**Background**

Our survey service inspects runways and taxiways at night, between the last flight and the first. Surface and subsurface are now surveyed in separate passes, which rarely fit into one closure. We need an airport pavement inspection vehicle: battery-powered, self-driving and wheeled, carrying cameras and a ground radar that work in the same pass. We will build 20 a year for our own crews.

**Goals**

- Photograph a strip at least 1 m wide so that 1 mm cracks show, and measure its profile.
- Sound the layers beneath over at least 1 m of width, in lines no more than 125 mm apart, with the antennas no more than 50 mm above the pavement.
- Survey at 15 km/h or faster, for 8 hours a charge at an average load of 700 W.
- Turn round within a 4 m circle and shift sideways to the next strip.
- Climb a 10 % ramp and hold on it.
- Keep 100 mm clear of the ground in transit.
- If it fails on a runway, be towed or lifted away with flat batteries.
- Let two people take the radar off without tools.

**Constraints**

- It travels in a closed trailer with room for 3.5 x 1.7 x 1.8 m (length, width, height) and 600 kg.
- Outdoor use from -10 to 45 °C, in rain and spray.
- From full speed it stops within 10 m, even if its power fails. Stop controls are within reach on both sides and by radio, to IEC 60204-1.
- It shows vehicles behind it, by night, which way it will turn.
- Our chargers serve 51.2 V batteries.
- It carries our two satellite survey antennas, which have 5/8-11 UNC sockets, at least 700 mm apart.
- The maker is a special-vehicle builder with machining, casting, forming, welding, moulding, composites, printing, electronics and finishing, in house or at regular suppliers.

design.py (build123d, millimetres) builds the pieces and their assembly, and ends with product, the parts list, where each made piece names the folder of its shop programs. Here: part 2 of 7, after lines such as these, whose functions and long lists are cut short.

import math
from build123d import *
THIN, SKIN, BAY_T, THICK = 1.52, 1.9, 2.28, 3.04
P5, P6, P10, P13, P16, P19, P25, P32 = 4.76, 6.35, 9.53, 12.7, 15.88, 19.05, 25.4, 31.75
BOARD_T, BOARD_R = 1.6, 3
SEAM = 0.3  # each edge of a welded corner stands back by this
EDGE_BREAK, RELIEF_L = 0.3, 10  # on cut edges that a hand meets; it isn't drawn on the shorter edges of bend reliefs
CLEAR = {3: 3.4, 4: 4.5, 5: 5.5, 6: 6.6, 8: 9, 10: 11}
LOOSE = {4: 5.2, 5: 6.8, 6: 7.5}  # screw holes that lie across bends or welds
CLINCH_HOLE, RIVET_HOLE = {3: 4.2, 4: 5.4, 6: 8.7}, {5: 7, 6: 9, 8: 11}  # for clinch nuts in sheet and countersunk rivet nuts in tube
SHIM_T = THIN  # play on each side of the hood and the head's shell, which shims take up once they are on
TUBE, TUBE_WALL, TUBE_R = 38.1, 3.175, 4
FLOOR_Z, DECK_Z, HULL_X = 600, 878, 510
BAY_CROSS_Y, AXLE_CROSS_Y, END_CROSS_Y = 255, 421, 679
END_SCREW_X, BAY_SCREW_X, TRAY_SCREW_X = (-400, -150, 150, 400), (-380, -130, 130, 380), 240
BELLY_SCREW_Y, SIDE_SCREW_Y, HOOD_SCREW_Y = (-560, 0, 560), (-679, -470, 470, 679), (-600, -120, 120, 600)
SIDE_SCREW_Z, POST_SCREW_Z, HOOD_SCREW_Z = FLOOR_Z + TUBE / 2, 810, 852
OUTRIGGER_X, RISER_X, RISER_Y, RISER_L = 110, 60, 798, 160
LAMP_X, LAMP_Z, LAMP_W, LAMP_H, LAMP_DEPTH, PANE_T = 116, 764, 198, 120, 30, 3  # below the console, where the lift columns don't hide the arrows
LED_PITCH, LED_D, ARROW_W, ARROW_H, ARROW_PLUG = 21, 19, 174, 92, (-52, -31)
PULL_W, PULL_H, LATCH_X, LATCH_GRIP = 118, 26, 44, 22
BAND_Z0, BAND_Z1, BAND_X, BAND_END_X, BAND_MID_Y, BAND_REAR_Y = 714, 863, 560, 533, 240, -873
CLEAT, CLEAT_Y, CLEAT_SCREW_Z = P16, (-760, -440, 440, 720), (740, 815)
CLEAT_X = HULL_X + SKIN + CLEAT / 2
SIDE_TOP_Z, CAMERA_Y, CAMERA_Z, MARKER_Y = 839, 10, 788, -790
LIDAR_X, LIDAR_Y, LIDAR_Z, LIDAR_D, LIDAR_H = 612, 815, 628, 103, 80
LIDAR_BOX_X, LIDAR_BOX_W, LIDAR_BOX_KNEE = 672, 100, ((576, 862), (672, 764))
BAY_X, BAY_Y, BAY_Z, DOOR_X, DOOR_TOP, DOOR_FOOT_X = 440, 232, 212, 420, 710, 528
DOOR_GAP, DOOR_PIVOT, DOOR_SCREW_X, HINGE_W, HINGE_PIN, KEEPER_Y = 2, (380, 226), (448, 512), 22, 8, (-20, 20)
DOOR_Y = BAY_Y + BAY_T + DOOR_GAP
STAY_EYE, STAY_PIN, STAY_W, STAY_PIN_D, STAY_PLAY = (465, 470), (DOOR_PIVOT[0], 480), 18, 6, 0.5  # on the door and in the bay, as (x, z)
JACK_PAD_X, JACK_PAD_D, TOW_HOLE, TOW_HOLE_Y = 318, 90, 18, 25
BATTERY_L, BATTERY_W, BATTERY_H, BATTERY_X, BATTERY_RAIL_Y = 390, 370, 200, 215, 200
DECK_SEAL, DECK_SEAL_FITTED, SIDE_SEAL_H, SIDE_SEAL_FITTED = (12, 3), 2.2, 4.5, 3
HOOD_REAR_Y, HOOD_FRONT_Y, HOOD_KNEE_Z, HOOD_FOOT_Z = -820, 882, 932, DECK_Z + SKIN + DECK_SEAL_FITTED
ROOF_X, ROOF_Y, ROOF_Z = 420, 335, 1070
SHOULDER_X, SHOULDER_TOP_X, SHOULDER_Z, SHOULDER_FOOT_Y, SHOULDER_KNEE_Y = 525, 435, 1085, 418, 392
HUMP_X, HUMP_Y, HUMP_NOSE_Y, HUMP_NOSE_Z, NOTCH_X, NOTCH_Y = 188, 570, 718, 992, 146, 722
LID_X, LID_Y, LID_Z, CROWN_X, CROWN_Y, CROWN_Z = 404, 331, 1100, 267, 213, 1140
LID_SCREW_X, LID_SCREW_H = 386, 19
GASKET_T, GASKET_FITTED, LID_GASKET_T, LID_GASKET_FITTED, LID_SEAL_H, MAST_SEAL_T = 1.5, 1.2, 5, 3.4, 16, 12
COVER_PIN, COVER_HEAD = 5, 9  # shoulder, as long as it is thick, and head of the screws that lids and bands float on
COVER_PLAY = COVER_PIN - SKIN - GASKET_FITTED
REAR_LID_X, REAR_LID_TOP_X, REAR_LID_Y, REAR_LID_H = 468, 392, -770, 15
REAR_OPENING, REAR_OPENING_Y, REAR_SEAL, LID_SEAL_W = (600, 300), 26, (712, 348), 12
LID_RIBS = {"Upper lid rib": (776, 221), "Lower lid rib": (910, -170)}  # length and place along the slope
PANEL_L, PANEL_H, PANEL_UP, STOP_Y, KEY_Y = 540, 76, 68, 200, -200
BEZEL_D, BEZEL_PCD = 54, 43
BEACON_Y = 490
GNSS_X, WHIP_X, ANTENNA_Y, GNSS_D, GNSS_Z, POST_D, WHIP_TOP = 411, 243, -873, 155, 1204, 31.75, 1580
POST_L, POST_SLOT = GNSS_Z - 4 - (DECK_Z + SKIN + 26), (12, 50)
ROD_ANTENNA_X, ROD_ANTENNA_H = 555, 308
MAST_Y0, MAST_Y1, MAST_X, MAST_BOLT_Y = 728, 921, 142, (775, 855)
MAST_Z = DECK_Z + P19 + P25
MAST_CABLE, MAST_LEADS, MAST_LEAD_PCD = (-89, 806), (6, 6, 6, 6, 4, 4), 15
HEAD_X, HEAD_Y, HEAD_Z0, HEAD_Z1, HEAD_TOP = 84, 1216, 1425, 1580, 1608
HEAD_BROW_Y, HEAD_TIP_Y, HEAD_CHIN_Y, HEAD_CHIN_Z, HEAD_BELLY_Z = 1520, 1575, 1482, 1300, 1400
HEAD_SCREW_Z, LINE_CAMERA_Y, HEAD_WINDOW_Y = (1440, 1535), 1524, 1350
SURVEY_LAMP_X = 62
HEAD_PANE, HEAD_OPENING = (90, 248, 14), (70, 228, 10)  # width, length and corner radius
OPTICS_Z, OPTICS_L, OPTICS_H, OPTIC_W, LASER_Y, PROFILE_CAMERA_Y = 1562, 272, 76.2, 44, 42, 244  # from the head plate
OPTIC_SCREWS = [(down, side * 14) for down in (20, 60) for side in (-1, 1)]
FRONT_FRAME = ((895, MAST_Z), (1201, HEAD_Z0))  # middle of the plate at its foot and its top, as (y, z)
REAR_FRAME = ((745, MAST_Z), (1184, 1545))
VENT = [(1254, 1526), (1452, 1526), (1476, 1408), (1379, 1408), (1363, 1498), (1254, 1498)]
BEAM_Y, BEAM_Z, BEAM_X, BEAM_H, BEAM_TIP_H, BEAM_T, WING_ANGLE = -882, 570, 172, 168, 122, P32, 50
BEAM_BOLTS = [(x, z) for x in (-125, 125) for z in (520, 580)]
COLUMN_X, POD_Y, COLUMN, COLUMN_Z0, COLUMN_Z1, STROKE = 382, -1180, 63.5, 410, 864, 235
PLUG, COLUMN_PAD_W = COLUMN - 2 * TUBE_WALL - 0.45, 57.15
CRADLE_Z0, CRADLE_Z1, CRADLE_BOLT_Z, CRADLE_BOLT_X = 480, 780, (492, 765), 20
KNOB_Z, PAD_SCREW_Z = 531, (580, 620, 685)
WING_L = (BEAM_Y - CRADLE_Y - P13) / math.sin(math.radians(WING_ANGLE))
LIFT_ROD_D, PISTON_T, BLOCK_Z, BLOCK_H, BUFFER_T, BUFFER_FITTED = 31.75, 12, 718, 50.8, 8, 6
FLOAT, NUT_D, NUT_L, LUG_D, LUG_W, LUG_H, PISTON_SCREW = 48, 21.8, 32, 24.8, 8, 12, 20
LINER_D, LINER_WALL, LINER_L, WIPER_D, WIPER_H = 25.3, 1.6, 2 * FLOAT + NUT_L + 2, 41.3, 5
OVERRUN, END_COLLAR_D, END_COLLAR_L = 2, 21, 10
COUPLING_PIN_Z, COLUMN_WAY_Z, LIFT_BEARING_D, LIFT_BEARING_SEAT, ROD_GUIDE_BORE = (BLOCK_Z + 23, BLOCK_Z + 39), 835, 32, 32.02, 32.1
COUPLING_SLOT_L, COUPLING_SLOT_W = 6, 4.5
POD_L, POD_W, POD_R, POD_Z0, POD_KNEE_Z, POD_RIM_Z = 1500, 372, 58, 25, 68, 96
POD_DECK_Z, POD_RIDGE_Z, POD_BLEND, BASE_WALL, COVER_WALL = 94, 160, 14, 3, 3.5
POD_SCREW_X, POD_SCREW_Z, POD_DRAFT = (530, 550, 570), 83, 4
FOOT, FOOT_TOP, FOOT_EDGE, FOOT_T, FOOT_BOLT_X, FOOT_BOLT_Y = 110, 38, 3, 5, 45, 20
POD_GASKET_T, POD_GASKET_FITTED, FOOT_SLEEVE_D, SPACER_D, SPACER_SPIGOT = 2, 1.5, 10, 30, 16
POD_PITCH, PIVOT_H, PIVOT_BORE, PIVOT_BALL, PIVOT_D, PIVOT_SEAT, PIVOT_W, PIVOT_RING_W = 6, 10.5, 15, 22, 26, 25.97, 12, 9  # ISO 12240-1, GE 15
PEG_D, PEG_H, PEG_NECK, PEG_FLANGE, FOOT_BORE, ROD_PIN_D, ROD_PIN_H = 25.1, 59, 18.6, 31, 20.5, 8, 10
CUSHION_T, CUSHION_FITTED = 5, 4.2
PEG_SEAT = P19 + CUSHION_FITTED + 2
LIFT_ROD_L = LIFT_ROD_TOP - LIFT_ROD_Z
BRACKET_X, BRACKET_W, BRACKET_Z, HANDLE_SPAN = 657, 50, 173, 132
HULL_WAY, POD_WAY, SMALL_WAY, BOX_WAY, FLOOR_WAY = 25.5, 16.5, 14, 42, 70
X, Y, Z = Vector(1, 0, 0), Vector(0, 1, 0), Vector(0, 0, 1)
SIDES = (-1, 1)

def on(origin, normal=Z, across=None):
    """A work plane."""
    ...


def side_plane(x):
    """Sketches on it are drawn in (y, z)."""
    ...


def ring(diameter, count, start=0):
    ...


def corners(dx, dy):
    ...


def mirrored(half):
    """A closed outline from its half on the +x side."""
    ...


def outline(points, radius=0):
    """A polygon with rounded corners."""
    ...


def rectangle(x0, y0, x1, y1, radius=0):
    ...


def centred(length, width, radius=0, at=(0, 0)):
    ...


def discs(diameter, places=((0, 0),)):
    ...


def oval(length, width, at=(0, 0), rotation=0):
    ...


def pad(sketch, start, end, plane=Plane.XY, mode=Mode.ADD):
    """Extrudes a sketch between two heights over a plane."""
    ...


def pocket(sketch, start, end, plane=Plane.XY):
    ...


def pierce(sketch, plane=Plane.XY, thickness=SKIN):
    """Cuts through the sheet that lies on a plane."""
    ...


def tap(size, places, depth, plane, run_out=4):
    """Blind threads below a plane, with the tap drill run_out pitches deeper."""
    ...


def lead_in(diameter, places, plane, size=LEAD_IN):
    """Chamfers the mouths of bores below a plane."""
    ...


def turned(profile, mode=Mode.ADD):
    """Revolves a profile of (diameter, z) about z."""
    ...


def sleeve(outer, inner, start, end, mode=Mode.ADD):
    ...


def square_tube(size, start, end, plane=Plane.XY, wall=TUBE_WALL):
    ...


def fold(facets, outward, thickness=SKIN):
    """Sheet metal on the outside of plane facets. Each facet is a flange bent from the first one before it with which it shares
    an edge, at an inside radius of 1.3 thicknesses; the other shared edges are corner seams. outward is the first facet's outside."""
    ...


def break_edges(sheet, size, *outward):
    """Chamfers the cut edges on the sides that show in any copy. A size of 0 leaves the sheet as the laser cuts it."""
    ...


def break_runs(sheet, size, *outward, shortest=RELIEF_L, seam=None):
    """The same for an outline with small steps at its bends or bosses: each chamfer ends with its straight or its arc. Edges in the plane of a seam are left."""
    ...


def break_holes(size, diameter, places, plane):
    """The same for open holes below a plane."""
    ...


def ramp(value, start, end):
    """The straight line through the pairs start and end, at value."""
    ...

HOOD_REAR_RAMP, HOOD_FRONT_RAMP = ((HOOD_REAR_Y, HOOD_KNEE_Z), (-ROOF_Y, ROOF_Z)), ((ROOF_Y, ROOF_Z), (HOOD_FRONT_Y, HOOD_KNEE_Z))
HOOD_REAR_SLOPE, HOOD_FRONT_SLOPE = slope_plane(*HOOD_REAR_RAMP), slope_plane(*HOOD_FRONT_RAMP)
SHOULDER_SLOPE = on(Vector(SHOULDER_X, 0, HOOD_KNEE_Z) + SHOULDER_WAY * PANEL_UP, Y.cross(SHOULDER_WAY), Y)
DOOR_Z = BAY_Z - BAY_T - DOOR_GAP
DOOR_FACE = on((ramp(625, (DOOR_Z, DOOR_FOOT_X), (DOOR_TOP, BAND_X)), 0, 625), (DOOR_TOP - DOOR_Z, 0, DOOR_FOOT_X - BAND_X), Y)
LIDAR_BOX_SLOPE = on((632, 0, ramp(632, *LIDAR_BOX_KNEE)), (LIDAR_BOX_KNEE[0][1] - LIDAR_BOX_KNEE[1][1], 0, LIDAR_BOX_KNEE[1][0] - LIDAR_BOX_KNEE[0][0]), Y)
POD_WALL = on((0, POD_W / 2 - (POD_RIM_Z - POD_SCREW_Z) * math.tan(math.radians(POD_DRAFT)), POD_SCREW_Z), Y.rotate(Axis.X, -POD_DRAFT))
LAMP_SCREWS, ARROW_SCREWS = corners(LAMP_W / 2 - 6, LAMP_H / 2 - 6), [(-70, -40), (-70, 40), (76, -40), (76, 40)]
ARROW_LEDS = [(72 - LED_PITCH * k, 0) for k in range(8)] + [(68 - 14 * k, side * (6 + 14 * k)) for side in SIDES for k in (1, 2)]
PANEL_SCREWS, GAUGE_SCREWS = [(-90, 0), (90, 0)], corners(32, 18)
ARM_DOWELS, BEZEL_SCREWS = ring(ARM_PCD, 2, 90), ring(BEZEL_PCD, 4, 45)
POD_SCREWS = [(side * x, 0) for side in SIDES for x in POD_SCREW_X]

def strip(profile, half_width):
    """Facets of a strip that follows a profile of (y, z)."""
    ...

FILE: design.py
def make_band_edge(edge_break=EDGE_BREAK):
    front = LIDAR_Y - LIDAR_BOX_W / 2 - THICK - 1
    plan = [(HULL_X + SKIN, BAND_REAR_Y), (BAND_END_X, BAND_REAR_Y), (BAND_X, -BAND_MID_Y), (BAND_X, BAND_MID_Y), (BAND_END_X + 4, front), (HULL_X + SKIN, front)]
    with BuildPart() as edge:
        pad(outline(plan), -SKIN / 2, SKIN / 2)
        pocket(discs(COVER_PIN + 1.2, [(CLEAT_X, y) for y in CLEAT_Y]), -SKIN, SKIN)
        break_edges(edge.part, edge_break, Z, -Z)
    return edge.part


def make_band_cleat():
    x, foot, top, step = CLEAT / 2, COVER_PLAY, BAND_Z1 - BAND_Z0, SIDE_TOP_Z - BAND_Z0
    with BuildPart() as cleat:  # the band rests on its top and has play under its foot; its back is relieved for the hood's skirt
        pad(outline([(-x, foot), (x - 3, foot), (x, foot + 2), (x, top - 2), (x - 3, top), (SHIM_T + 1.5 - x, top), (SHIM_T - x, top - 3), (SHIM_T - x, step), (-x, step - 8)]), -x, x, Plane.XZ)
        pocket(discs(5, [(0, z - BAND_Z0) for z in CLEAT_SCREW_Z]), -CLEAT, CLEAT, Plane.YZ)
        tap(4, [(0, 0)], 10, on(Z * foot, -Z))
        tap(4, [(0, 0)], 10, on(Z * top))
    return cleat.part


def make_band_tip():
    with BuildPart() as tip:  # the band's end, ahead of the lidar bracket
        pad(centred(P25, P10), BAND_Z0 - SKIN, BAND_Z1 - 1)
    return tip.part


def lidar_box_profile():
    """(x, z) of the lidar bracket's skin."""
    return [(HULL_X + SKIN, LIDAR_BOX_KNEE[0][1]), *LIDAR_BOX_KNEE, (LIDAR_BOX_X, LIDAR_Z + THICK), (HULL_X + SKIN, LIDAR_Z + THICK)]


def make_lidar_bracket():
    profile, w = lidar_box_profile(), LIDAR_BOX_W / 2
    with BuildPart() as bracket:
        fold([[(a[0], -w, a[1]), (b[0], -w, b[1]), (b[0], w, b[1]), (a[0], w, a[1])] for a, b in zip(profile, profile[1:])], Z, THICK)
        pierce(discs(12.3), on((ROD_ANTENNA_X, 0, profile[0][1])), THICK)
        pierce(discs(12.3), LIDAR_BOX_SLOPE, THICK)
        pierce(discs(CLEAR[5], [(0, -36), (0, 36)]), on((LIDAR_X, 0, LIDAR_Z)), THICK)
        pierce(discs(20, [(-30, 0)]), on((LIDAR_X, 0, LIDAR_Z)), THICK)
    return bracket.part


def make_lidar_bracket_cheek():
    with BuildPart() as cheek:
        pad(outline(lidar_box_profile()), 0, THICK)
    return cheek.part


def make_lidar_cleat():
    with BuildPart() as cleat:
        pad(centred(CLEAT, CLEAT), -LIDAR_BOX_W / 2, LIDAR_BOX_W / 2, Plane.XZ)
        pocket(discs(5, [(-36, 0), (36, 0)]), -CLEAT, CLEAT, Plane.YZ)
    return cleat.part


def make_battery_bay(edge_break=EDGE_BREAK):
    top = FLOOR_Z - SKIN
    profile = [(-BAY_CROSS_Y - 16, top), (-BAY_Y, top), (-BAY_Y, BAY_Z), (BAY_Y, BAY_Z), (BAY_Y, top), (BAY_CROSS_Y + 16, top)]
    drains = (9, corners(200, 100))
    with BuildPart() as bay:
        fold(strip(profile, BAY_X), -Z, BAY_T)
        pierce(discs(LOOSE[6], [(x, side * BAY_CROSS_Y) for side in SIDES for x in BAY_SCREW_X]), on(Z * top, -Z), BAY_T)
        pierce(discs(*drains), on(Z * BAY_Z, -Z), BAY_T)  # drains
        for end in SIDES:
            for diameter, (x, z) in ((HINGE_PIN + 1, DOOR_PIVOT), (STAY_PIN_D + 1, STAY_PIN)):
                pierce(discs(diameter, [(-x, z), (x, z)]), on(Y * end * BAY_Y, Y * end, X * -end), BAY_T)
        break_edges(bay.part, edge_break, Z, -Z)
        break_holes(edge_break, *drains, on(Z * (BAY_Z - BAY_T), -Z))
    return bay.part


def make_bay_post():
    top, z, way = FLOOR_Z - 8, STAY_PIN[1], P5 + 2 * STAY_PLAY
    with BuildPart() as post:  # stiffens the wall just outboard of a jack pad, and carries the door's pivot and its stay; x runs inward from the wall
        pad(outline([(4, BAY_Z), (14, BAY_Z), (14, z - 70), (20, z - 50), (20, z + 50), (14, z + 70), (14, top), (0, top), (0, BAY_Z + 4)]), -P13 / 2, P13 / 2)
        pocket(rectangle(-way, z - 36, way, z + 36, 3), -P13, P13)
        pocket(discs(6, [(DOOR_PIVOT[1], 0)]), 0, 20, Plane.YZ)
        pocket(discs(STAY_PIN_D, [(z, 0)]), 0, 20, Plane.YZ)
    return post.part


def make_jack_pad():
    with BuildPart() as plate:  # takes a jack or a fork straight under the bay's wall
        pad(discs(JACK_PAD_D), 0, P10)
        pierce(discs(TOW_HOLE, [(0, TOW_HOLE_Y)]), thickness=P10)  # for a shackle, to tow or lash the robot
    return plate.part


def make_bay_bulkhead():
    step = BATTERY_RAIL_Y - P25 / 2 - 3
    with BuildPart() as wall:  # braces the bay against swaying fore and aft; the packs' leads rise through its notch
        pad(outline(mirrored([(step, BAY_Z), (step, BAY_Z + 23), (BAY_Y, BAY_Z + 23), (BAY_Y, FLOOR_Z - 9), (70, FLOOR_Z - 9), (40, FLOOR_Z - 80)]), 3), -BAY_T / 2, BAY_T / 2)
    return wall.part


def make_battery_rail():
    with BuildPart() as rail:
        pad(centred(2 * DOOR_X, P25), 0, P10)
    return rail.part


def make_battery_guide():
    with BuildPart() as angle:  # one leg guides a pack's runner, the other keeps it from tipping
        pad(outline([(0, 0), (P19, 0), (P19, TUBE_WALL), (TUBE_WALL, TUBE_WALL), (TUBE_WALL, P19), (0, P19)]), 25 - DOOR_X, DOOR_X - 25, Plane.YZ)
    return angle.part


def make_battery_stop():
    with BuildPart() as block:  # a pack's ear stops on it and is screwed to it
        pad(centred(TUBE, P25), -P16, 0)
        pocket(discs(8), -P16, 0)
    return block.part


def make_bay_door(edge_break=EDGE_BREAK):
    y, sill = DOOR_Y, FLOOR_Z - 10
    top, foot = (BAND_X, DOOR_TOP), (DOOR_FOOT_X, DOOR_Z)
    flank = [top, (HULL_X + SKIN + 1, DOOR_TOP), (HULL_X + SKIN + 1, sill), (DOOR_X, sill), (DOOR_X, DOOR_Z), foot]
    across = lambda a, b: [(a[0], -y, a[1]), (b[0], -y, b[1]), (b[0], y, b[1]), (a[0], y, a[1])]
    with BuildPart() as door:
        fold([across(top, foot), across(foot, (DOOR_X, DOOR_Z)), *[[(x, end * y, z) for x, z in flank] for end in SIDES]], X)
        pierce(centred(PULL_W + 0.4, PULL_H + 0.4, 2), DOOR_FACE)
        for end in SIDES:
            pierce(discs(CLINCH_HOLE[4], [(x, 0) for x in DOOR_SCREW_X]), on((0, end * y, DOOR_PIVOT[1]), Y * end))
            pierce(discs(HINGE_PIN + 0.3), on((STAY_EYE[0], end * y, STAY_EYE[1]), Y * end))
        break_runs(door.part, edge_break, X)
    return door.part


def make_door_hinge():
    screws = [(x - DOOR_PIVOT[0], 0) for x in DOOR_SCREW_X]
    with BuildPart() as strap:
        pad(rectangle(-HINGE_W / 2, -HINGE_W / 2, screws[-1][0] + 9, HINGE_W / 2, 8), 0, P5)
        pierce(discs(HINGE_PIN + 0.2), thickness=P5)
        pierce(discs(LOOSE[4], screws), thickness=P5)
    return strap.part


def stay_reach(angle):
    """From a stay's eye to its pin, in (x, z), with the door open by this angle."""
    pivot = Vector(DOOR_PIVOT)
    return Vector(STAY_PIN) - pivot - (Vector(STAY_EYE) - pivot).rotate(Axis.Z, -angle)


def make_door_stay():
    near, far = stay_reach(0).length - STAY_PIN_D - 2, stay_reach(90).length + STAY_PIN_D / 2
    with BuildPart() as stay:  # the slot's end meets the pin when the door lies level, below the packs' way; 500 N on the door's edge pulls each stay with 820 N
        pad(rectangle(-STAY_W / 2, -STAY_W / 2, far + 10, STAY_W / 2, 7), -P5 / 2, P5 / 2)
        pocket(oval(far - near, STAY_PIN_D + STAY_PLAY, ((near + far) / 2, 0)), -P5, P5)
        pocket(discs(6), -P5, P5)
    return stay.part


def make_door_keeper():
    x, foot, half = HULL_X + SKIN, SIDE_SCREW_Z - 14, LATCH_X + 22
    lip = lambda up, inward: tuple(DOOR_FACE.from_local_coords((0, up, SKIN - inward)))[::2]
    crown, throat = lip(31, LATCH_GRIP - 7), lip(24, LATCH_GRIP)
    with BuildPart() as keeper:  # the cam rides up a ramp onto the back of its lip
        pad(outline([(x, foot), (x + 5, foot), (x + 5, throat[1] - 5), (x + 10, throat[1]), throat, lip(13, LATCH_GRIP), lip(10, LATCH_GRIP - 1.5), lip(10, LATCH_GRIP - 7),
                     crown, (x, crown[1])]), -half, half, Plane.XZ)
        pocket(discs(5.8, [(y, SIDE_SCREW_Z) for y in KEEPER_Y]), x, x + 5, Plane.YZ)
    return keeper.part


# ---------------------------------------------------------------- hood and lids


def hood_end(y, end):
    knee = (HULL_X, y, HOOD_KNEE_Z)
    fold([mirrored([knee, (ROOF_X, end * ROOF_Y, ROOF_Z)]), mirrored([knee, (HULL_X, y, HOOD_FOOT_Z)])], Z)


def make_hood_rear(edge_break=EDGE_BREAK):
    with BuildPart() as hood:
        hood_end(HOOD_REAR_Y, -1)
        pierce(centred(*REAR_OPENING, 3, (0, REAR_OPENING_Y)), HOOD_REAR_SLOPE)
        break_runs(hood.part, edge_break, Z)
    return hood.part


def upstand(length):
    with BuildPart() as bar:  # welded tight round the rear opening, inside the lid's seal
        pad(centred(length, P6), 0, P10)
    return bar.part


def make_long_upstand():
    return upstand(REAR_OPENING[0] + 2 * P6)


def make_short_upstand():
    return upstand(REAR_OPENING[1])


def make_hood_shim():
    with BuildPart() as shim:  # dropped over a slack screw from inside; of the gauge that fills the gap
        pad(rectangle(-14, -9, 14, 32, 2), 0, SHIM_T)
        pierce(oval(24, LOOSE[5], (0, -9), 90))
    return shim.part


def make_hood_front(edge_break=EDGE_BREAK):
    notch = HOOD_FRONT_SLOPE.to_local_coords(Vector(0, NOTCH_Y, ramp(NOTCH_Y, *HOOD_FRONT_RAMP))).Y
    with BuildPart() as hood:
        hood_end(HOOD_FRONT_Y, 1)
        pocket(rectangle(-NOTCH_X, notch, NOTCH_X, 400), -80, 10, HOOD_FRONT_SLOPE)
        pierce(centred(240, 200, 20, (0, -90)), HOOD_FRONT_SLOPE)  # way to the beacon
        break_runs(hood.part, edge_break, Z)
    return hood.part


def make_mast_well(edge_break=EDGE_BREAK):
    wall = lambda a, b: [(*a, MAST_Z - 22), (*b, MAST_Z - 22), (*b, ramp(b[1], *HOOD_FRONT_RAMP)), (*a, ramp(a[1], *HOOD_FRONT_RAMP))]
    plan = mirrored([(NOTCH_X, HOOD_FRONT_Y - 2), (NOTCH_X, NOTCH_Y)])
    with BuildPart() as well:
        fold([wall(a, b) for a, b in zip(plan, plan[1:])], X)
        break_edges(well.part, edge_break, Y)
    return well.part


def make_mast_seal():
    front = HOOD_FRONT_Y - 3
    with BuildPart() as seal:  # the mast's base squeezes it by a quarter to a third
        pad(rectangle(-NOTCH_X, NOTCH_Y, NOTCH_X, front, 2.6), 0, MAST_SEAL_T)
        pierce(rectangle(2 - MAST_X, MAST_Y0 + 2, MAST_X - 2, front + 10, 2), thickness=MAST_SEAL_T)
    return seal.part


def hood_side(side, edge_break):
    x = side * HULL_X
    rear, front = (x, HOOD_REAR_Y, HOOD_KNEE_Z), (x, HOOD_FRONT_Y, HOOD_KNEE_Z)
    with BuildPart() as hood:
        fold([[rear, front, (side * ROOF_X, ROOF_Y, ROOF_Z), (side * ROOF_X, -ROOF_Y, ROOF_Z)],
              [rear, front, (x, HOOD_FRONT_Y, SIDE_TOP_Z + SIDE_SEAL_FITTED), (x, HOOD_REAR_Y, SIDE_TOP_Z + SIDE_SEAL_FITTED)]], Z)
        pierce(discs(LOOSE[5], [(y, HOOD_SCREW_Z) for y in HOOD_SCREW_Y]), on(X * x, X * side))
        pierce(centred(PANEL_L, 100, 12), on((side * (HULL_X + ROOF_X) / 2, 0, (HOOD_KNEE_Z + ROOF_Z) / 2), (side * (ROOF_Z - HOOD_KNEE_Z), 0, HULL_X - ROOF_X)))
        break_runs(hood.part, edge_break, Z)
    return hood.part


def make_hood_side_left(edge_break=EDGE_BREAK):
    return hood_side(-1, edge_break)


def make_hood_side_right(edge_break=EDGE_BREAK):
    return hood_side(1, edge_break)


def make_hood_roof(edge_break=EDGE_BREAK):
    with BuildPart() as roof:
        pad(centred(2 * ROOF_X, 2 * ROOF_Y), 0, SKIN)
        pierce(centred(2 * LID_X - 70, 2 * LID_Y - 60, 25))
        break_edges(roof.part, edge_break, Z)
    return roof.part


def make_shoulder(edge_break=EDGE_BREAK):
    skin = SKIN * math.hypot(1, (HULL_X - ROOF_X) / (ROOF_Z - HOOD_KNEE_Z))
    foot, knee, top = (SHOULDER_X, SHOULDER_FOOT_Y, BAND_Z1 + SKIN + 1), (SHOULDER_X, SHOULDER_KNEE_Y, HOOD_KNEE_Z), (SHOULDER_TOP_X, ROOF_Y, SHOULDER_Z)
    foot_in, knee_in = (HULL_X + SKIN, *foot[1:]), (HULL_X + skin, *knee[1:])
    top_in = (ramp(SHOULDER_Z, (HOOD_KNEE_Z, HULL_X + skin), (ROOF_Z, ROOF_X + skin)), *top[1:])
    across = lambda a, b: [a, b, (b[0], -b[1], b[2]), (a[0], -a[1], a[2])]
    ends = [[(x, end * y, z) for x, y, z in flange] for end in SIDES for flange in ([knee, top, top_in, knee_in], [foot, knee, knee_in, foot_in])]
    with BuildPart() as shoulder:
        fold([across(knee, top), across(foot, knee), across(top, top_in), *ends], X)
        pierce(discs(22.3, [(STOP_Y, 0), (KEY_Y, 0)]), SHOULDER_SLOPE)
        pierce(discs(CLEAR[4], PANEL_SCREWS), SHOULDER_SLOPE)
        break_runs(shoulder.part, edge_break, X, -X, shortest=SKIN + SEAM)
    return shoulder.part


def make_switch_plate(edge_break=EDGE_BREAK):
    with BuildPart() as plate:
        pad(centred(PANEL_L, PANEL_H, 30), -P6 / 2, P6 / 2)
        pocket(outline([(112, -30), (PANEL_L / 2 - 8, -30), (PANEL_L / 2 - 8, 30), (112, 30)], 22), -P6, P6)
        pocket(rectangle(112, -30, 160, 30, 3), -P6, P6)
        pocket(discs(32, [(KEY_Y, 0)]), -P6, P6)
        pocket(discs(4, PANEL_SCREWS), -P6, P6)
        pocket(discs(3, [(KEY_Y + x, y) for x, y in BEZEL_SCREWS]), -P6, P6)
        break_edges(plate.part, edge_break, Z)
    return plate.part


def make_switch_bezel():
    with BuildPart() as trim:
        sleeve(BEZEL_D, 31.5, 0, THIN)
        pierce(discs(CLEAR[3], BEZEL_SCREWS))
    return trim.part


def hump_profile():
    """(y, z) of the hump's skin, from the roof to the hood."""
    skin = HOOD_FRONT_SLOPE.offset(SKIN)
    a, b = skin.origin, skin.from_local_coords((0, 100))
    return [(ramp(ROOF_Z, (a.Z, a.Y), (b.Z, b.Y)), ROOF_Z), (HUMP_Y, ROOF_Z), (HUMP_NOSE_Y, HUMP_NOSE_Z), (HUMP_NOSE_Y, ramp(HUMP_NOSE_Y, (a.Y, a.Z), (b.Y, b.Z)))]


def make_hump(edge_break=EDGE_BREAK):
    with BuildPart() as hump:
        fold(strip(hump_profile(), HUMP_X), Z)
        pierce(discs(12.3), on((0, BEACON_Y, ROOF_Z)))
        break_edges(hump.part, edge_break, Z)
    return hump.part


def make_hump_cheek(edge_break=EDGE_BREAK):
    with BuildPart() as cheek:
        pad(outline(hump_profile(), 0.5), 0, SKIN)
        break_edges(cheek.part, edge_break, Z, -Z)
    return cheek.part


def lid_facets(first, second):
    """The slope and the skirt of the top lid between two of its corners."""
    levels = ((CROWN_X, CROWN_Y, CROWN_Z), (LID_X, LID_Y, LID_Z), (LID_X, LID_Y, ROOF_Z + SKIN + LID_GASKET_FITTED))
    edges = [[(a * x, b * y, z) for a, b in (first, second)] for x, y, z in levels]
    return [upper + lower[::-1] for upper, lower in zip(edges, edges[1:])]


def make_top_lid(edge_break=EDGE_BREAK):
    with BuildPart() as crown:  # its ends and sides are welded on as the hood's are, and the seams dressed flush
        pad(centred(2 * CROWN_X, 2 * CROWN_Y), 0, SKIN)
        break_edges(crown.part, edge_break, Z)
    return crown.part


def make_top_lid_end(edge_break=EDGE_BREAK):
    with BuildPart() as end:
        fold(lid_facets((1, 1), (-1, 1)), Z)
        for side in SIDES:
            pierce(oval(COVER_PIN + 2, COVER_PIN + 0.4, (side * LID_SCREW_X, 0)), on((0, LID_Y, ROOF_Z + SKIN + LID_SCREW_H), Y))
        break_edges(end.part, edge_break, Z)
    return end.part


def make_top_lid_side(edge_break=EDGE_BREAK):
    with BuildPart() as side:
        fold(lid_facets((1, -1), (1, 1)), Z)
        break_edges(side.part, edge_break, Z)
    return side.part


def lid_cleat_section():
    """(y, z), with a lead-in for the lid's skirt."""
    return [(-P13 / 2, 0), (P13 / 2, 0), (P13 / 2, P25 - 3), (P13 / 2 - 2, P25), (-P13 / 2, P25)]


def make_lid_cleat():
    with BuildPart() as cleat:
        pad(outline(lid_cleat_section()), -P25 / 2, P25 / 2, Plane.YZ)
        pocket(discs(4, [(0, LID_SCREW_H)]), -P13, P13, Plane.XZ)
    return cleat.part


def make_lid_gasket():
    with BuildPart() as gasket:
        pad(centred(2 * LID_X + 10, 2 * LID_Y + 8, 2), 0, LID_GASKET_T)
        pierce(centred(2 * LID_X - 10, 2 * LID_Y - 12), thickness=LID_GASKET_T)
        for cleat in corners(LID_SCREW_X, LID_Y - COVER_PLAY - P13 / 2):
            pierce(centred(P25 + 0.6, P13, 0, cleat), thickness=LID_GASKET_T)
    return gasket.part


def rear_lid_plan():
    low, high = (HOOD_REAR_SLOPE.to_local_coords(Vector(0, y, ramp(y, *HOOD_REAR_RAMP))).Y for y in (REAR_LID_Y, -ROOF_Y - 1))
    return mirrored([(REAR_LID_X, low), (REAR_LID_TOP_X, high)])


def rear_lid_screws():
    """A plane on the inside of the lid's side skirts for each screw."""
    plan = [Vector(*p, SKIN + P10 / 2) for p in rear_lid_plan()]
    return [on(a + (b - a) * share, (b - a).cross(Z)) for a, b in (plan[:2], plan[2:]) for share in (0.22, 0.78)]


def make_rear_lid(edge_break=EDGE_BREAK):
    plan = rear_lid_plan()
    skirt = lambda a, b: [(*a, REAR_LID_H), (*b, REAR_LID_H), (*b, SKIN + 0.3), (*a, SKIN + 0.3)]
    with BuildPart() as lid:
        fold([[(*p, REAR_LID_H) for p in plan], *[skirt(plan[k - 1], plan[k]) for k in (0, 1, 3)]], Z)
        for plane in rear_lid_screws():
            pierce(discs(COVER_PIN + 0.8, [(0, 0.3)]), plane)  # the seal lifts the hole's lower edge onto the screw
        break_edges(lid.part, edge_break, Z)
    return lid.part


def lid_rib(name):
    with BuildPart() as rib:  # bonded under the lid beside a long run of its seal, which it keeps squeezed from skirt to skirt
        pad(centred(LID_RIBS[name][0], TUBE), -P13, 0)
    return rib.part


def make_upper_lid_rib():
    return lid_rib("Upper lid rib")


def make_lower_lid_rib():
    return lid_rib("Lower lid rib")


def make_lid_boss():
    with BuildPart() as boss:
        pad(centred(P25, P10), -P13, 0)
        pocket(discs(4), -P13, 0)
    return boss.part


# ---------------------------------------------------------------- arrow lamps and GNSS posts


def make_lamp_housing():
    with BuildPart() as housing:
        pad(centred(LAMP_W - 13, LAMP_H - 17, 6), -LAMP_DEPTH, 0)
        pad(centred(LAMP_W, LAMP_H, 5), -3, 0)
        pad(discs(9, LAMP_SCREWS), -12, 0)
        pocket(centred(LAMP_W - 18, LAMP_H - 22, 4), 2.5 - LAMP_DEPTH, 0)
        pad(discs(8, ARROW_SCREWS), 2.5 - LAMP_DEPTH, -18)
        pocket(discs(2.3, LAMP_SCREWS), -12, 0)
        pocket(discs(2.3, ARROW_SCREWS), 1.5 - LAMP_DEPTH, -18)
        pocket(centred(22, 14, 3, ARROW_PLUG), -LAMP_DEPTH, -20)  # for the plug
    return housing.part


def make_lamp_window():
    with BuildPart() as pane:
        pad(centred(LAMP_W, LAMP_H, 2), 0, PANE_T)
        pierce(discs(3.8, LAMP_SCREWS), thickness=PANE_T)
    return pane.part


def make_lamp_gasket():
    with BuildPart() as gasket:
        pad(centred(LAMP_W, LAMP_H, 2), 0, GASKET_T)
        pierce(centred(LAMP_W - 18, LAMP_H - 22, 4))
        pierce(discs(CLEAR[3], LAMP_SCREWS))
    return gasket.part


def make_arrow_lens():
    with BuildPart() as lens:
        pad(discs(LED_D, ARROW_LEDS), 0, 14)
        fillet(lens.edges().group_by(Axis.Z)[-1], 5)
        pad(rectangle(ARROW_LEDS[7][0], -4, ARROW_LEDS[0][0], 4), 0, 3)
        for side in SIDES:
            pad(outline([(47, 0), (55, 0), (58, side * 22), (43, side * 37), (37, side * 31), (50, side * 18)]), 0, 3)
        pocket(discs(13, ARROW_LEDS), 0, 10)
    return lens.part


def make_arrow_board():
    with BuildPart() as board:
        pad(centred(ARROW_W, ARROW_H, BOARD_R), 0, BOARD_T)
        pierce(discs(3.2, ARROW_SCREWS))
    return board.part


def make_gnss_post_foot():
    with BuildPart() as foot:
        turned([(20, 3), (33, 3), (33, 0), (100, 0), (100, 12), (97, 14), (48, 14), (42, 17), (42, 62), (38, 66), (POST_D + 1.2, 66), (POST_D + 0.2, 65.5), (POST_D + 0.2, 26), (20, 26)])
        tap(5, ring(72, 3, -90), 8, on((0, 0, 0), -Z))
    return foot.part


def make_post_backing_ring():
    with BuildPart() as backing:
        pad(centred(96, 90, 30), 0, P5)
        pierce(discs(38), thickness=P5)
        pierce(discs(5.8, ring(72, 3, -90)), thickness=P5)
    return backing.part


def make_gnss_post():
    with BuildPart() as post:
        sleeve(POST_D, POST_D - 2 * TUBE_WALL, 0, POST_L)
        pocket(centred(*POST_SLOT, 5.9, (0, POST_L - 60)), 0, POST_D, Plane.YZ)  # the coax goes in here
    return post.part


def make_gnss_stud():
    with BuildPart() as stud:  # 5/8-11 UNC
        turned([(0, -20), (24.2, -20), (25.2, -19.5), (25.2, 0), (31, 0), (31, 4), (12.8, 4), (12.8, 8), (15.875, 8), (15.875, 19.5), (12.875, 21), (0, 21)])
    return stud.part


# ---------------------------------------------------------------- mast and camera head


def leaning(ends):
    """Length and lean from upright of a mast frame."""
    (y0, z0), (y1, z1) = ends
    return math.hypot(y1 - y0, z1 - z0), math.degrees(math.atan2(y1 - y0, z1 - z0))


def mitred(length, thickness, start, end):
    """Keeps what lies between two saw cuts through x = 0 and x = length, which lean by these angles."""
    a, b = (thickness * math.tan(math.radians(angle)) for angle in (start, end))
    pad(outline([(-a, -thickness), (length - b, -thickness), (length + b, thickness), (a, thickness)]), -200, 200, Plane.XZ, Mode.INTERSECT)


def mast_frame(ends, thickness, leg, bridge):
    length, lean = leaning(ends)
    edge = lambda s: ramp(s, (0, MAST_X - 4), (length, HEAD_X + THICK))
    with BuildPart() as frame:
        pad(outline([(s, side * edge(s)) for s, side in ((-20, -1), (length + 20, -1), (length + 20, 1), (-20, 1))]), -thickness / 2, thickness / 2)
        pocket(outline([(s, side * (edge(s) - leg)) for s, side in ((-80, -1), (length - bridge, -1), (length - bridge, 1), (-80, 1))], 28), -thickness, thickness)
        mitred(length, thickness, -lean, -lean)
    return frame.part


def make_mast_front_frame():
    return mast_frame(FRONT_FRAME, P25, 46, 60)


def make_mast_rear_frame():
    return mast_frame(REAR_FRAME, P19, 32, 14)


def make_mast_base():
    middle = (MAST_Y0 + MAST_Y1) / 2
    with BuildPart() as base:
        pad(centred(2 * MAST_X, MAST_Y1 - MAST_Y0, 4), 0, P25)
        pierce(discs(CLEAR[8], [(side * RISER_X, y - middle) for side in SIDES for y in MAST_BOLT_Y]), thickness=P25)
        pierce(discs(HULL_WAY, [(MAST_CABLE[0], MAST_CABLE[1] - middle)]), thickness=P25)  # cable way
    return base.part


def make_mast_top_bar():
    with BuildPart() as bar:
        pad(centred(2 * HEAD_X + 12, P25), -P25 / 2, P25 / 2)
        pocket(discs(CLEAR[8], [(-74, 0), (74, 0)]), -P25, P25, Plane.XZ)
        pocket(discs(14, [(-74, 0), (74, 0)]), P25 / 2 - 9, P25, Plane.XZ)
    return bar.part

def make_head_plate():
    half, height = HEAD_X - SHIM_T, HEAD_TOP - HEAD_Z0
    with BuildPart() as plate:  # its front face is on z = 0
        pad(rectangle(-half, 0, half, height), 0, P19)
        for side in SIDES:
            pocket(rectangle(side * 52 - 4, height - 3, side * 52 + 4, height + 8, 3.5), 0, P19)
            tap(4, [(side * (z - HEAD_Z0), 0) for z in HEAD_SCREW_Z], 10, on((side * half, 0, P19 / 2), X * side))
        pierce(discs(8, [(x, REAR_FRAME[1][1] + P25 / 2 - HEAD_Z0) for x in (-74, 74)]), thickness=P19)
    return plate.part


def make_head_side(edge_break=EDGE_BREAK):
    edge = [(HEAD_Y - P19, HEAD_Z1), (HEAD_BROW_Y, HEAD_Z1), (HEAD_TIP_Y, HEAD_CHIN_Z), (HEAD_CHIN_Y, HEAD_CHIN_Z), (HEAD_CHIN_Y, HEAD_BELLY_Z),
            (HEAD_Y + 1, HEAD_BELLY_Z), (HEAD_Y + 1, HEAD_Z0 + SHIM_T), (HEAD_Y - P19, HEAD_Z0 + SHIM_T)]
    with BuildPart() as side:
        pad(outline(edge, 1), 0, THICK)
        pierce(outline([(1262, 1522), (1448, 1522), (1470, 1413), (1384, 1413), (1368, 1502), (1262, 1502)], 2), thickness=THICK)
        pierce(discs(LOOSE[4], [(HEAD_Y - P19 / 2, z) for z in HEAD_SCREW_Z]), thickness=THICK)
        break_edges(side.part, edge_break, Z, -Z)
    return side.part


def make_head_shim():
    with BuildPart() as shim:  # slid down between the plate and the shell; of the gauge that fills the gap
        pad(rectangle(HEAD_Y - P19, HEAD_Z0 + SHIM_T, HEAD_Y, HEAD_Z1, 1), 0, SHIM_T)
        pierce(discs(LOOSE[4], [(HEAD_Y - P19 / 2, z) for z in HEAD_SCREW_Z]))
    return shim.part


def make_head_grille(edge_break=EDGE_BREAK):
    with BuildPart() as grille:
        pad(outline(VENT, 3), 0, THIN)
        for z in range(1418, 1520, 9):
            pierce(rectangle(ramp(z, VENT[3][::-1], VENT[4][::-1]) + 8 if z < 1503 else VENT[0][0] + 10, z - 2, ramp(z, VENT[1][::-1], VENT[2][::-1]) - 8, z + 2, 1.5))
        break_edges(grille.part, edge_break, Z, -Z)
    return grille.part


def make_head_filter():
    with BuildPart() as mat:  # water-repellent felt behind a grille
        pad(outline(VENT, 3), 0, 3)
    return mat.part


def make_head_seal():
    with BuildPart() as seal:  # between the head plate and the roof with its cap
        pad(rectangle(-HEAD_X, HEAD_Z1 - 3, HEAD_X, HEAD_TOP - 4, 1), 0, GASKET_T)
    return seal.part


def make_head_roof(edge_break=EDGE_BREAK):
    with BuildPart() as roof:
        fold(strip([(HEAD_Y + GASKET_FITTED, HEAD_Z1), (HEAD_BROW_Y, HEAD_Z1), (HEAD_TIP_Y, HEAD_CHIN_Z)], HEAD_X), Z)
        pierce(discs(CLEAR[5], [(0, HEAD_Y + y) for y in (40, 190)]), on(Z * HEAD_Z1))
        break_edges(roof.part, edge_break, Z)
    return roof.part


def make_head_floor(edge_break=EDGE_BREAK):
    chin = on((0, LINE_CAMERA_Y, HEAD_CHIN_Z), -Z)
    with BuildPart() as floor:
        fold(strip([(HEAD_Y + 1, HEAD_BELLY_Z), (HEAD_CHIN_Y, HEAD_BELLY_Z), (HEAD_CHIN_Y, HEAD_CHIN_Z), (HEAD_TIP_Y, HEAD_CHIN_Z)], HEAD_X), -Z)
        pierce(centred(*HEAD_OPENING), on((0, HEAD_WINDOW_Y, HEAD_BELLY_Z), -Z))
        pierce(discs(58), chin)
        pierce(discs(CLINCH_HOLE[3], ring(72, 4, 45)), chin)
        pierce(discs(22.3, ring(2 * SURVEY_LAMP_X, 2)), chin)
        pierce(discs(4.5, [(side * 70, 30) for side in SIDES]), chin)  # drains
        pierce(discs(7, corners(66, 105)), on((0, HEAD_WINDOW_Y, HEAD_BELLY_Z), -Z))  # drains beside the pane, which stands above the floor
        break_edges(floor.part, edge_break, -Z)
    return floor.part


def make_head_window():
    with BuildPart() as pane:
        pad(centred(*HEAD_PANE), 0, PANE_T)
    return pane.part


def make_head_window_seal():
    with BuildPart() as seal:  # adhesive on both faces; it takes up the pane's expansion
        pad(centred(*HEAD_PANE), 0, GASKET_T)
        pierce(centred(*HEAD_OPENING), thickness=GASKET_T)
    return seal.part


def make_head_cap():
    with BuildPart() as cap:
        pad(outline(mirrored([(HEAD_X + THICK, GASKET_FITTED), (HEAD_X + THICK, 230), (HEAD_X - 25, 270)]), 4), 0, P25)
        for side in SIDES:
            pocket(rectangle(side * 52 - 4, -10, side * 52 + 4, 290), P25 - 3, P25)
        tap(5, [(0, -40), (0, -190)], 10, on((0, 0, 0), -Z))
    return cap.part


def mount_slots():
    """They let the scan line be trimmed square to the travel, by 6 degrees each way."""
    with BuildSketch() as sketch:
        with PolarLocations(0, 4, 45):
            SlotArc(Edge.make_circle(36, start_angle=-6, end_angle=6), CLEAR[3])
    return sketch.sketch


def make_camera_mount():
    with BuildPart() as mount:  # M42x1 lens thread
        turned([(42, 12), (56, 12), (57.6, 11.2), (57.6, 0), (84, 0), (84, -5), (62, -5), (60, -13), (42, -13)])
        pocket(mount_slots(), -5, 0)
    return mount.part


def optic_plane(y):
    """The seat of the laser or the profile camera on the bracket; x is its optical axis, which meets the pavement under the laser."""
    return on((OPTIC_W / 2, y, OPTICS_Z), X, (0, LASER_Y - y, -OPTICS_Z))


def make_optics_bracket():
    with BuildPart() as bracket:  # one bar on edge, so that laser and camera cannot tilt against each other
        pad(rectangle(0, OPTICS_Z - OPTICS_H, OPTICS_L, OPTICS_Z), 0, P16, side_plane(OPTIC_W / 2))
        for y in (LASER_Y, PROFILE_CAMERA_Y):
            pierce(discs(CLEAR[4], OPTIC_SCREWS), optic_plane(y), P16)
    return bracket.part


# ---------------------------------------------------------------- lift beam and columns


def make_beam_centre():
    with BuildPart() as beam:  # its rear face looks along z
        pad(rectangle(-20, -BEAM_H / 2, 2 * BEAM_X + 20, BEAM_H / 2), -BEAM_T / 2, BEAM_T / 2)
        mitred(2 * BEAM_X, BEAM_T, WING_ANGLE / 2, -WING_ANGLE / 2)
        pocket(discs(84, [(BEAM_X, 0)]), -BEAM_T, BEAM_T)
        pocket(discs(6.5, [(BEAM_X + side * 88, 9 - BEAM_H / 2) for side in SIDES]), -BEAM_T, BEAM_T)  # for cable ties
        tap(3, beam_cover_screws(), 8, on((BEAM_X, 0, BEAM_T / 2)))
        tap(8, [(x, BEAM_Z - z) for x, z in BEAM_BOLTS], 12.5, on((BEAM_X, 0, -BEAM_T / 2), -Z), run_out=3)
    return beam.part


def beam_cover_screws():
    return [(x, z) for x in (-60, -20, 20, 60) for z in (-60, 60)]


def make_beam_cover():
    with BuildPart() as cover:
        pad(centred(134, 134, 2), 0, THIN)
        pierce(discs(36))
        pierce(discs(CLEAR[3], beam_cover_screws()))
    return cover.part


def wing_window(grow=0):
    half = lambda s: ramp(s, (0, BEAM_H / 2), (WING_L, BEAM_TIP_H / 2)) - 13 + grow
    return outline([(s, side * half(s)) for s, side in ((16 - grow, -1), (WING_L - 28 + grow, -1), (WING_L - 28 + grow, 1), (16 - grow, 1))], 30 + grow)


def make_beam_wing():
    half = lambda s: ramp(s, (0, BEAM_H / 2), (WING_L, BEAM_TIP_H / 2))
    with BuildPart() as wing:
        pad(outline([(s, side * half(s)) for s, side in ((-20, -1), (WING_L + 20, -1), (WING_L + 20, 1), (-20, 1))]), -BEAM_T / 2, BEAM_T / 2)
        mitred(WING_L, BEAM_T, WING_ANGLE / 2, WING_ANGLE - 90)
        pocket(wing_window(), -BEAM_T, BEAM_T)
    return wing.part


def make_window_liner():
    with BuildPart() as liner:  # edge guard of the hand hold
        pad(wing_window(-0.5), 0.1, BEAM_T / 2)
        pad(wing_window(7), BEAM_T / 2, BEAM_T / 2 + 2)
        pocket(wing_window(-3), -BEAM_T, BEAM_T)
    return liner.part


def make_column_cradle():
    with BuildPart() as cradle:
        pad(rectangle(-38, 0, 38, CRADLE_Z1 - CRADLE_Z0, 6), 0, P13)
        pierce(discs(7.2, [(side * CRADLE_BOLT_X, z - CRADLE_Z0) for side in SIDES for z in CRADLE_BOLT_Z]), thickness=P13)
    return cradle.part


def make_column_pad():
    block_screws = [(side * 16, BLOCK_Z + 25 - CRADLE_Z0) for side in SIDES]
    with BuildPart() as plate:
        pad(rectangle(-COLUMN_PAD_W / 2, 0, COLUMN_PAD_W / 2, CRADLE_Z1 - CRADLE_Z0), 0, P13)
        pierce(discs(6, [(side * CRADLE_BOLT_X, z - CRADLE_Z0) for side in SIDES for z in CRADLE_BOLT_Z]), thickness=P13)
        pierce(discs(CLEAR[5], block_screws), thickness=P13)
        pocket(discs(9.5, block_screws), P13 - 6, P13)
        for side in SIDES:
            tap(6, [(0, 0)], 12, on((side * COLUMN_PAD_W / 2, KNOB_Z - CRADLE_Z0, P13 / 2), X * side))
            tap(4, [(side * (z - CRADLE_Z0), 0) for z in PAD_SCREW_Z], 9, on((side * COLUMN_PAD_W / 2, 0, P13 / 2), X * side))
    return plate.part


def make_lift_column():
    with BuildPart() as column:
        square_tube(COLUMN, 0, COLUMN_Z1 - COLUMN_Z0)
        pocket(discs(CLEAR[4], [(0, 18), (0, COLUMN_Z1 - COLUMN_Z0 - 9)]), -COLUMN, COLUMN, Plane.YZ)
        pocket(discs(CLEAR[4], [(0, 18)]), 0, COLUMN, Plane.XZ)
        pocket(discs(CLEAR[5], [(side * 16, BLOCK_Z + 25 - COLUMN_Z0) for side in SIDES]), -COLUMN, 0, Plane.XZ)
        pocket(discs(SMALL_WAY, [(0, COLUMN_WAY_Z - COLUMN_Z0)]), -COLUMN, 0, Plane.XZ)  # motor cable
    return column.part


def make_rod_guide():
    with BuildPart() as guide:
        pad(centred(COLUMN - 2, COLUMN - 2, 4), -10, 0)
        pad(centred(PLUG, PLUG, 4), 0, 28.1)
        pocket(discs(ROD_GUIDE_BORE), -10, 30)
        pocket(discs(WIPER_D), -10, WIPER_H - 10)
        lead_in(ROD_GUIDE_BORE, [(0, 0)], on(Z * 28.1))
        for way in (X, -X, -Y):
            tap(4, [(0, 0)], 9.8, on(way * (PLUG / 2) + Z * 18, way), run_out=1.5)
    return guide.part


def make_column_cap():
    with BuildPart() as cap:
        pad(centred(PLUG, PLUG, 4), -16, 0)
        pad(centred(COLUMN, COLUMN, 2), 0, 2.5)
        turned([(0, 2.5), (56, 2.5), (56, 8), (53, 9.5), (0, 9.5)])
        pocket(centred(34, PLUG - 6, 4), -16, 0)
        pocket(discs(3.1, [(0, -9)]), -COLUMN, COLUMN, Plane.YZ)
    return cap.part


def rod_slot():
    """The way of the nut's lugs, open at the top, in (height, y)."""
    length = 2 * FLOAT + LUG_H
    return oval(length + 10, LUG_W + 0.4, (LINER_L + 5 - length / 2, 0))


def make_lift_rod():
    with BuildPart() as rod:  # it yields at a drag on the foot of 2,900 N at mid-float and 2,400 N at full droop; the wheels' 80 N m give 2,120 N when one end of the pod snags
        sleeve(LIFT_ROD_D, P25, 0, LIFT_ROD_L)
        pocket(discs(ROD_PIN_D + 0.1, [(0, ROD_PIN_H)]), -20, 20, Plane.YZ)
    return rod.part


def make_rod_liner():
    with BuildPart() as liner:  # bonded into the rod's top, so that the rod's own wall stays whole and tight
        sleeve(LINER_D, P25 - 2 * LINER_WALL, 0, LINER_L)
        pocket(rod_slot(), -LINER_D, LINER_D, on((0, 0, 0), X, Z))
    return liner.part


def make_end_collar():
    with BuildPart() as collar:  # pinned on the lead screw's tip: the nut's lower stop
        turned([(12.02, 0), (END_COLLAR_D - 2, 0), (END_COLLAR_D, 1), (END_COLLAR_D, END_COLLAR_L - 1), (END_COLLAR_D - 1, END_COLLAR_L), (12.02, END_COLLAR_L)])
        pocket(discs(4, [(0, END_COLLAR_L / 2)]), -12, 12, Plane.XZ)
    return collar.part


def make_rod_flange():
    with BuildPart() as flange:
        pad(centred(PLUG - 3, PLUG - 3, 6), -P6, 0)
        pocket(discs(LIFT_ROD_D + 0.2), -P6, 0)
        pocket(discs(5, corners(PISTON_SCREW, PISTON_SCREW)), -P6, 0)
    return flange.part


def make_lift_piston():
    with BuildPart() as piston:
        pad(centred(PLUG, PLUG, 8), 0, PISTON_T)
        pierce(discs(17.5), thickness=PISTON_T)
        pierce(discs(CLEAR[5], corners(PISTON_SCREW, PISTON_SCREW)), thickness=PISTON_T)
    return piston.part


def make_lift_buffer():
    with BuildPart() as buffer:  # the piston presses it at the end of the stroke, so that the raised pod cannot jump
        pad(centred(28, 44, 6), 0, BUFFER_T)
        pierce(discs(20), thickness=BUFFER_T)
    return buffer.part


def make_lift_drive_block():
    with BuildPart() as block:
        pad(centred(PLUG, PLUG, 4), 0, BLOCK_H)
        pocket(discs(26), 0, BLOCK_H)
        pocket(discs(LIFT_BEARING_SEAT), 4, BLOCK_H)  # 6201 bearing and the motor's pilot
        lead_in(LIFT_BEARING_SEAT, [(0, 0)], on(Z * BLOCK_H))
        pierce(discs(CLEAR[4], ring(42, 2)), thickness=BLOCK_H)
        pocket(discs(7, [(0, z - BLOCK_Z) for z in COUPLING_PIN_Z]), -PLUG, PLUG, Plane.XZ)
        tap(5, [(-16, 0), (16, 0)], 11, on((0, PLUG / 2, 25), Y))
    return block.part


def make_lift_bearing_sleeve():
    length = BLOCK_H - 16.2
    with BuildPart() as spacer:  # the motor's pilot holds it on the bearing's outer ring
        turned([(P25, 0), (P32 - 1, 0), (P32, 0.5), (P32, length - 0.5), (P32 - 1, length), (P25, length)])
        pocket(discs(7, [(0, z - BLOCK_Z - 14) for z in COUPLING_PIN_Z]), -P32, P32, Plane.XZ)
    return spacer.part


def coupling_slot():
    """The way of the motor shaft's pin, in (height, x): the shaft floats endwise, and the 6201 bearing alone takes the screw's thrust."""
    return oval(COUPLING_SLOT_L, COUPLING_SLOT_W, (COUPLING_PIN_Z[1] - BLOCK_Z - 14, 0))


def make_lift_coupling():
    with BuildPart() as coupling:
        turned([(12.02, 0), (17, 0), (17, 2), (22, 3), (22, 33.5), (21, 34), (12.02, 34)])
        pocket(discs(4, [(0, COUPLING_PIN_Z[0] - BLOCK_Z - 14)]), -12, 12, Plane.XZ)
        pocket(coupling_slot(), -12, 12, Plane.ZX)
    return coupling.part


def foot_notches():
    """Seats for the four screws."""
    return [centred(26, 13, 6, at) for at in corners(FOOT_BOLT_X + 6.5, FOOT_BOLT_Y)]


def make_lift_foot():
    with BuildPart() as foot:
        for size, z in ((FOOT, 0), (FOOT, FOOT_EDGE), (FOOT_TOP, P19)):
            with BuildSketch(Plane.XY.offset(z)):
                Rectangle(size, size)
        loft(ruled=True)
        pad(centred(FOOT, FOOT, 5), 0, P19, mode=Mode.INTERSECT)
        pocket(discs(FOOT_BORE), 0, P19)  # the peg's neck meets it at the end of the pod's pitch
        pocket(discs(PIVOT_SEAT), 0, PIVOT_H + PIVOT_RING_W / 2)
        lead_in(PIVOT_SEAT, [(0, 0)], on((0, 0, 0), -Z))
        for notch in foot_notches():
            pocket(notch, FOOT_T, P19)
        pierce(discs(7, corners(FOOT_BOLT_X, FOOT_BOLT_Y)), thickness=FOOT_T)
    return foot.part


def make_foot_peg():
    spigot, low, high, flange = PIVOT_BORE - 0.02, PIVOT_H - PIVOT_W / 2, PIVOT_H + PIVOT_W / 2, P19 + CUSHION_FITTED
    with BuildPart() as peg:  # with a groove to DIN 471
        turned([(0, 1.5), (spigot - 0.8, 1.5), (spigot, 1.9), (spigot, low - 1.1), (14.3, low - 1.1), (14.3, low), (spigot, low), (spigot, high), (PEG_NECK, high), (PEG_NECK, flange),
                (PEG_FLANGE, flange), (PEG_FLANGE, PEG_SEAT), (PEG_D, PEG_SEAT), (PEG_D, PEG_H - 2), (PEG_D - 3, PEG_H), (0, PEG_H)])
        pocket(discs(ROD_PIN_D + 2.2, [(0, PEG_SEAT + ROD_PIN_H - 0.9)]), -PEG_D, PEG_D, Plane.YZ)  # easy to find, with 0.2 of play above the pin
    return peg.part


def make_foot_cushion():
    with BuildPart() as cushion:  # seals the pivot, and keeps the raised pod level
        sleeve(PEG_FLANGE, FOOT_BORE + 0.6, 0, CUSHION_T)
    return cushion.part


def make_foot_gasket():
    with BuildPart() as gasket:
        pad(centred(FOOT, FOOT, 5), 0, POD_GASKET_T)
        pierce(discs(FOOT_SLEEVE_D + 0.2, corners(FOOT_BOLT_X, FOOT_BOLT_Y)), thickness=POD_GASKET_T)
        pierce(discs(60), thickness=POD_GASKET_T)
    return gasket.part


# ---------------------------------------------------------------- radar pod


def pod_base_body(inset):
    """The pod's base as a solid, inset from its outside and running on past its rim."""
    lean, taper = math.radians(POD_DRAFT), math.radians(14)
    upper = lambda z: (POD_RIM_Z - z) * math.tan(lean) + inset / math.cos(lean)
    lower = lambda z: (POD_RIM_Z - POD_KNEE_Z) * math.tan(lean) + (POD_KNEE_Z - z) * math.tan(taper) + inset / math.cos(taper)
    knee = ramp(0, (upper(0) - lower(0), 0), (upper(100) - lower(100), 100))
    with BuildPart() as body:
        for z, d in ((POD_Z0 + inset, lower(POD_Z0 + inset)), (knee, upper(knee)), (POD_RIM_Z + 4, upper(POD_RIM_Z + 4))):
            with BuildSketch(Plane.XY.offset(z)):
                RectangleRounded(POD_L - 2 * d, POD_W - 2 * d, POD_R - d)
        loft(ruled=True)
        fillet(body.edges().group_by(Axis.Z)[0], 9 - inset)
    return body.part


def make_pod_base():
    with BuildPart() as base:
        add(pod_base_body(0))
        add(pod_base_body(BASE_WALL), mode=Mode.SUBTRACT)
        split(bisect_by=Plane.XY.offset(POD_RIM_Z), keep=Keep.BOTTOM)
        for turn in (0, 180):
            pocket(discs(6.8, POD_SCREWS), -5, 1, Plane(Rot(0, 0, turn) * POD_WALL.location))
        pierce(discs(3.5, ring(2 * BRACKET_X, 2)), on(Z * POD_Z0), BASE_WALL)  # vents and drains
    return base.part
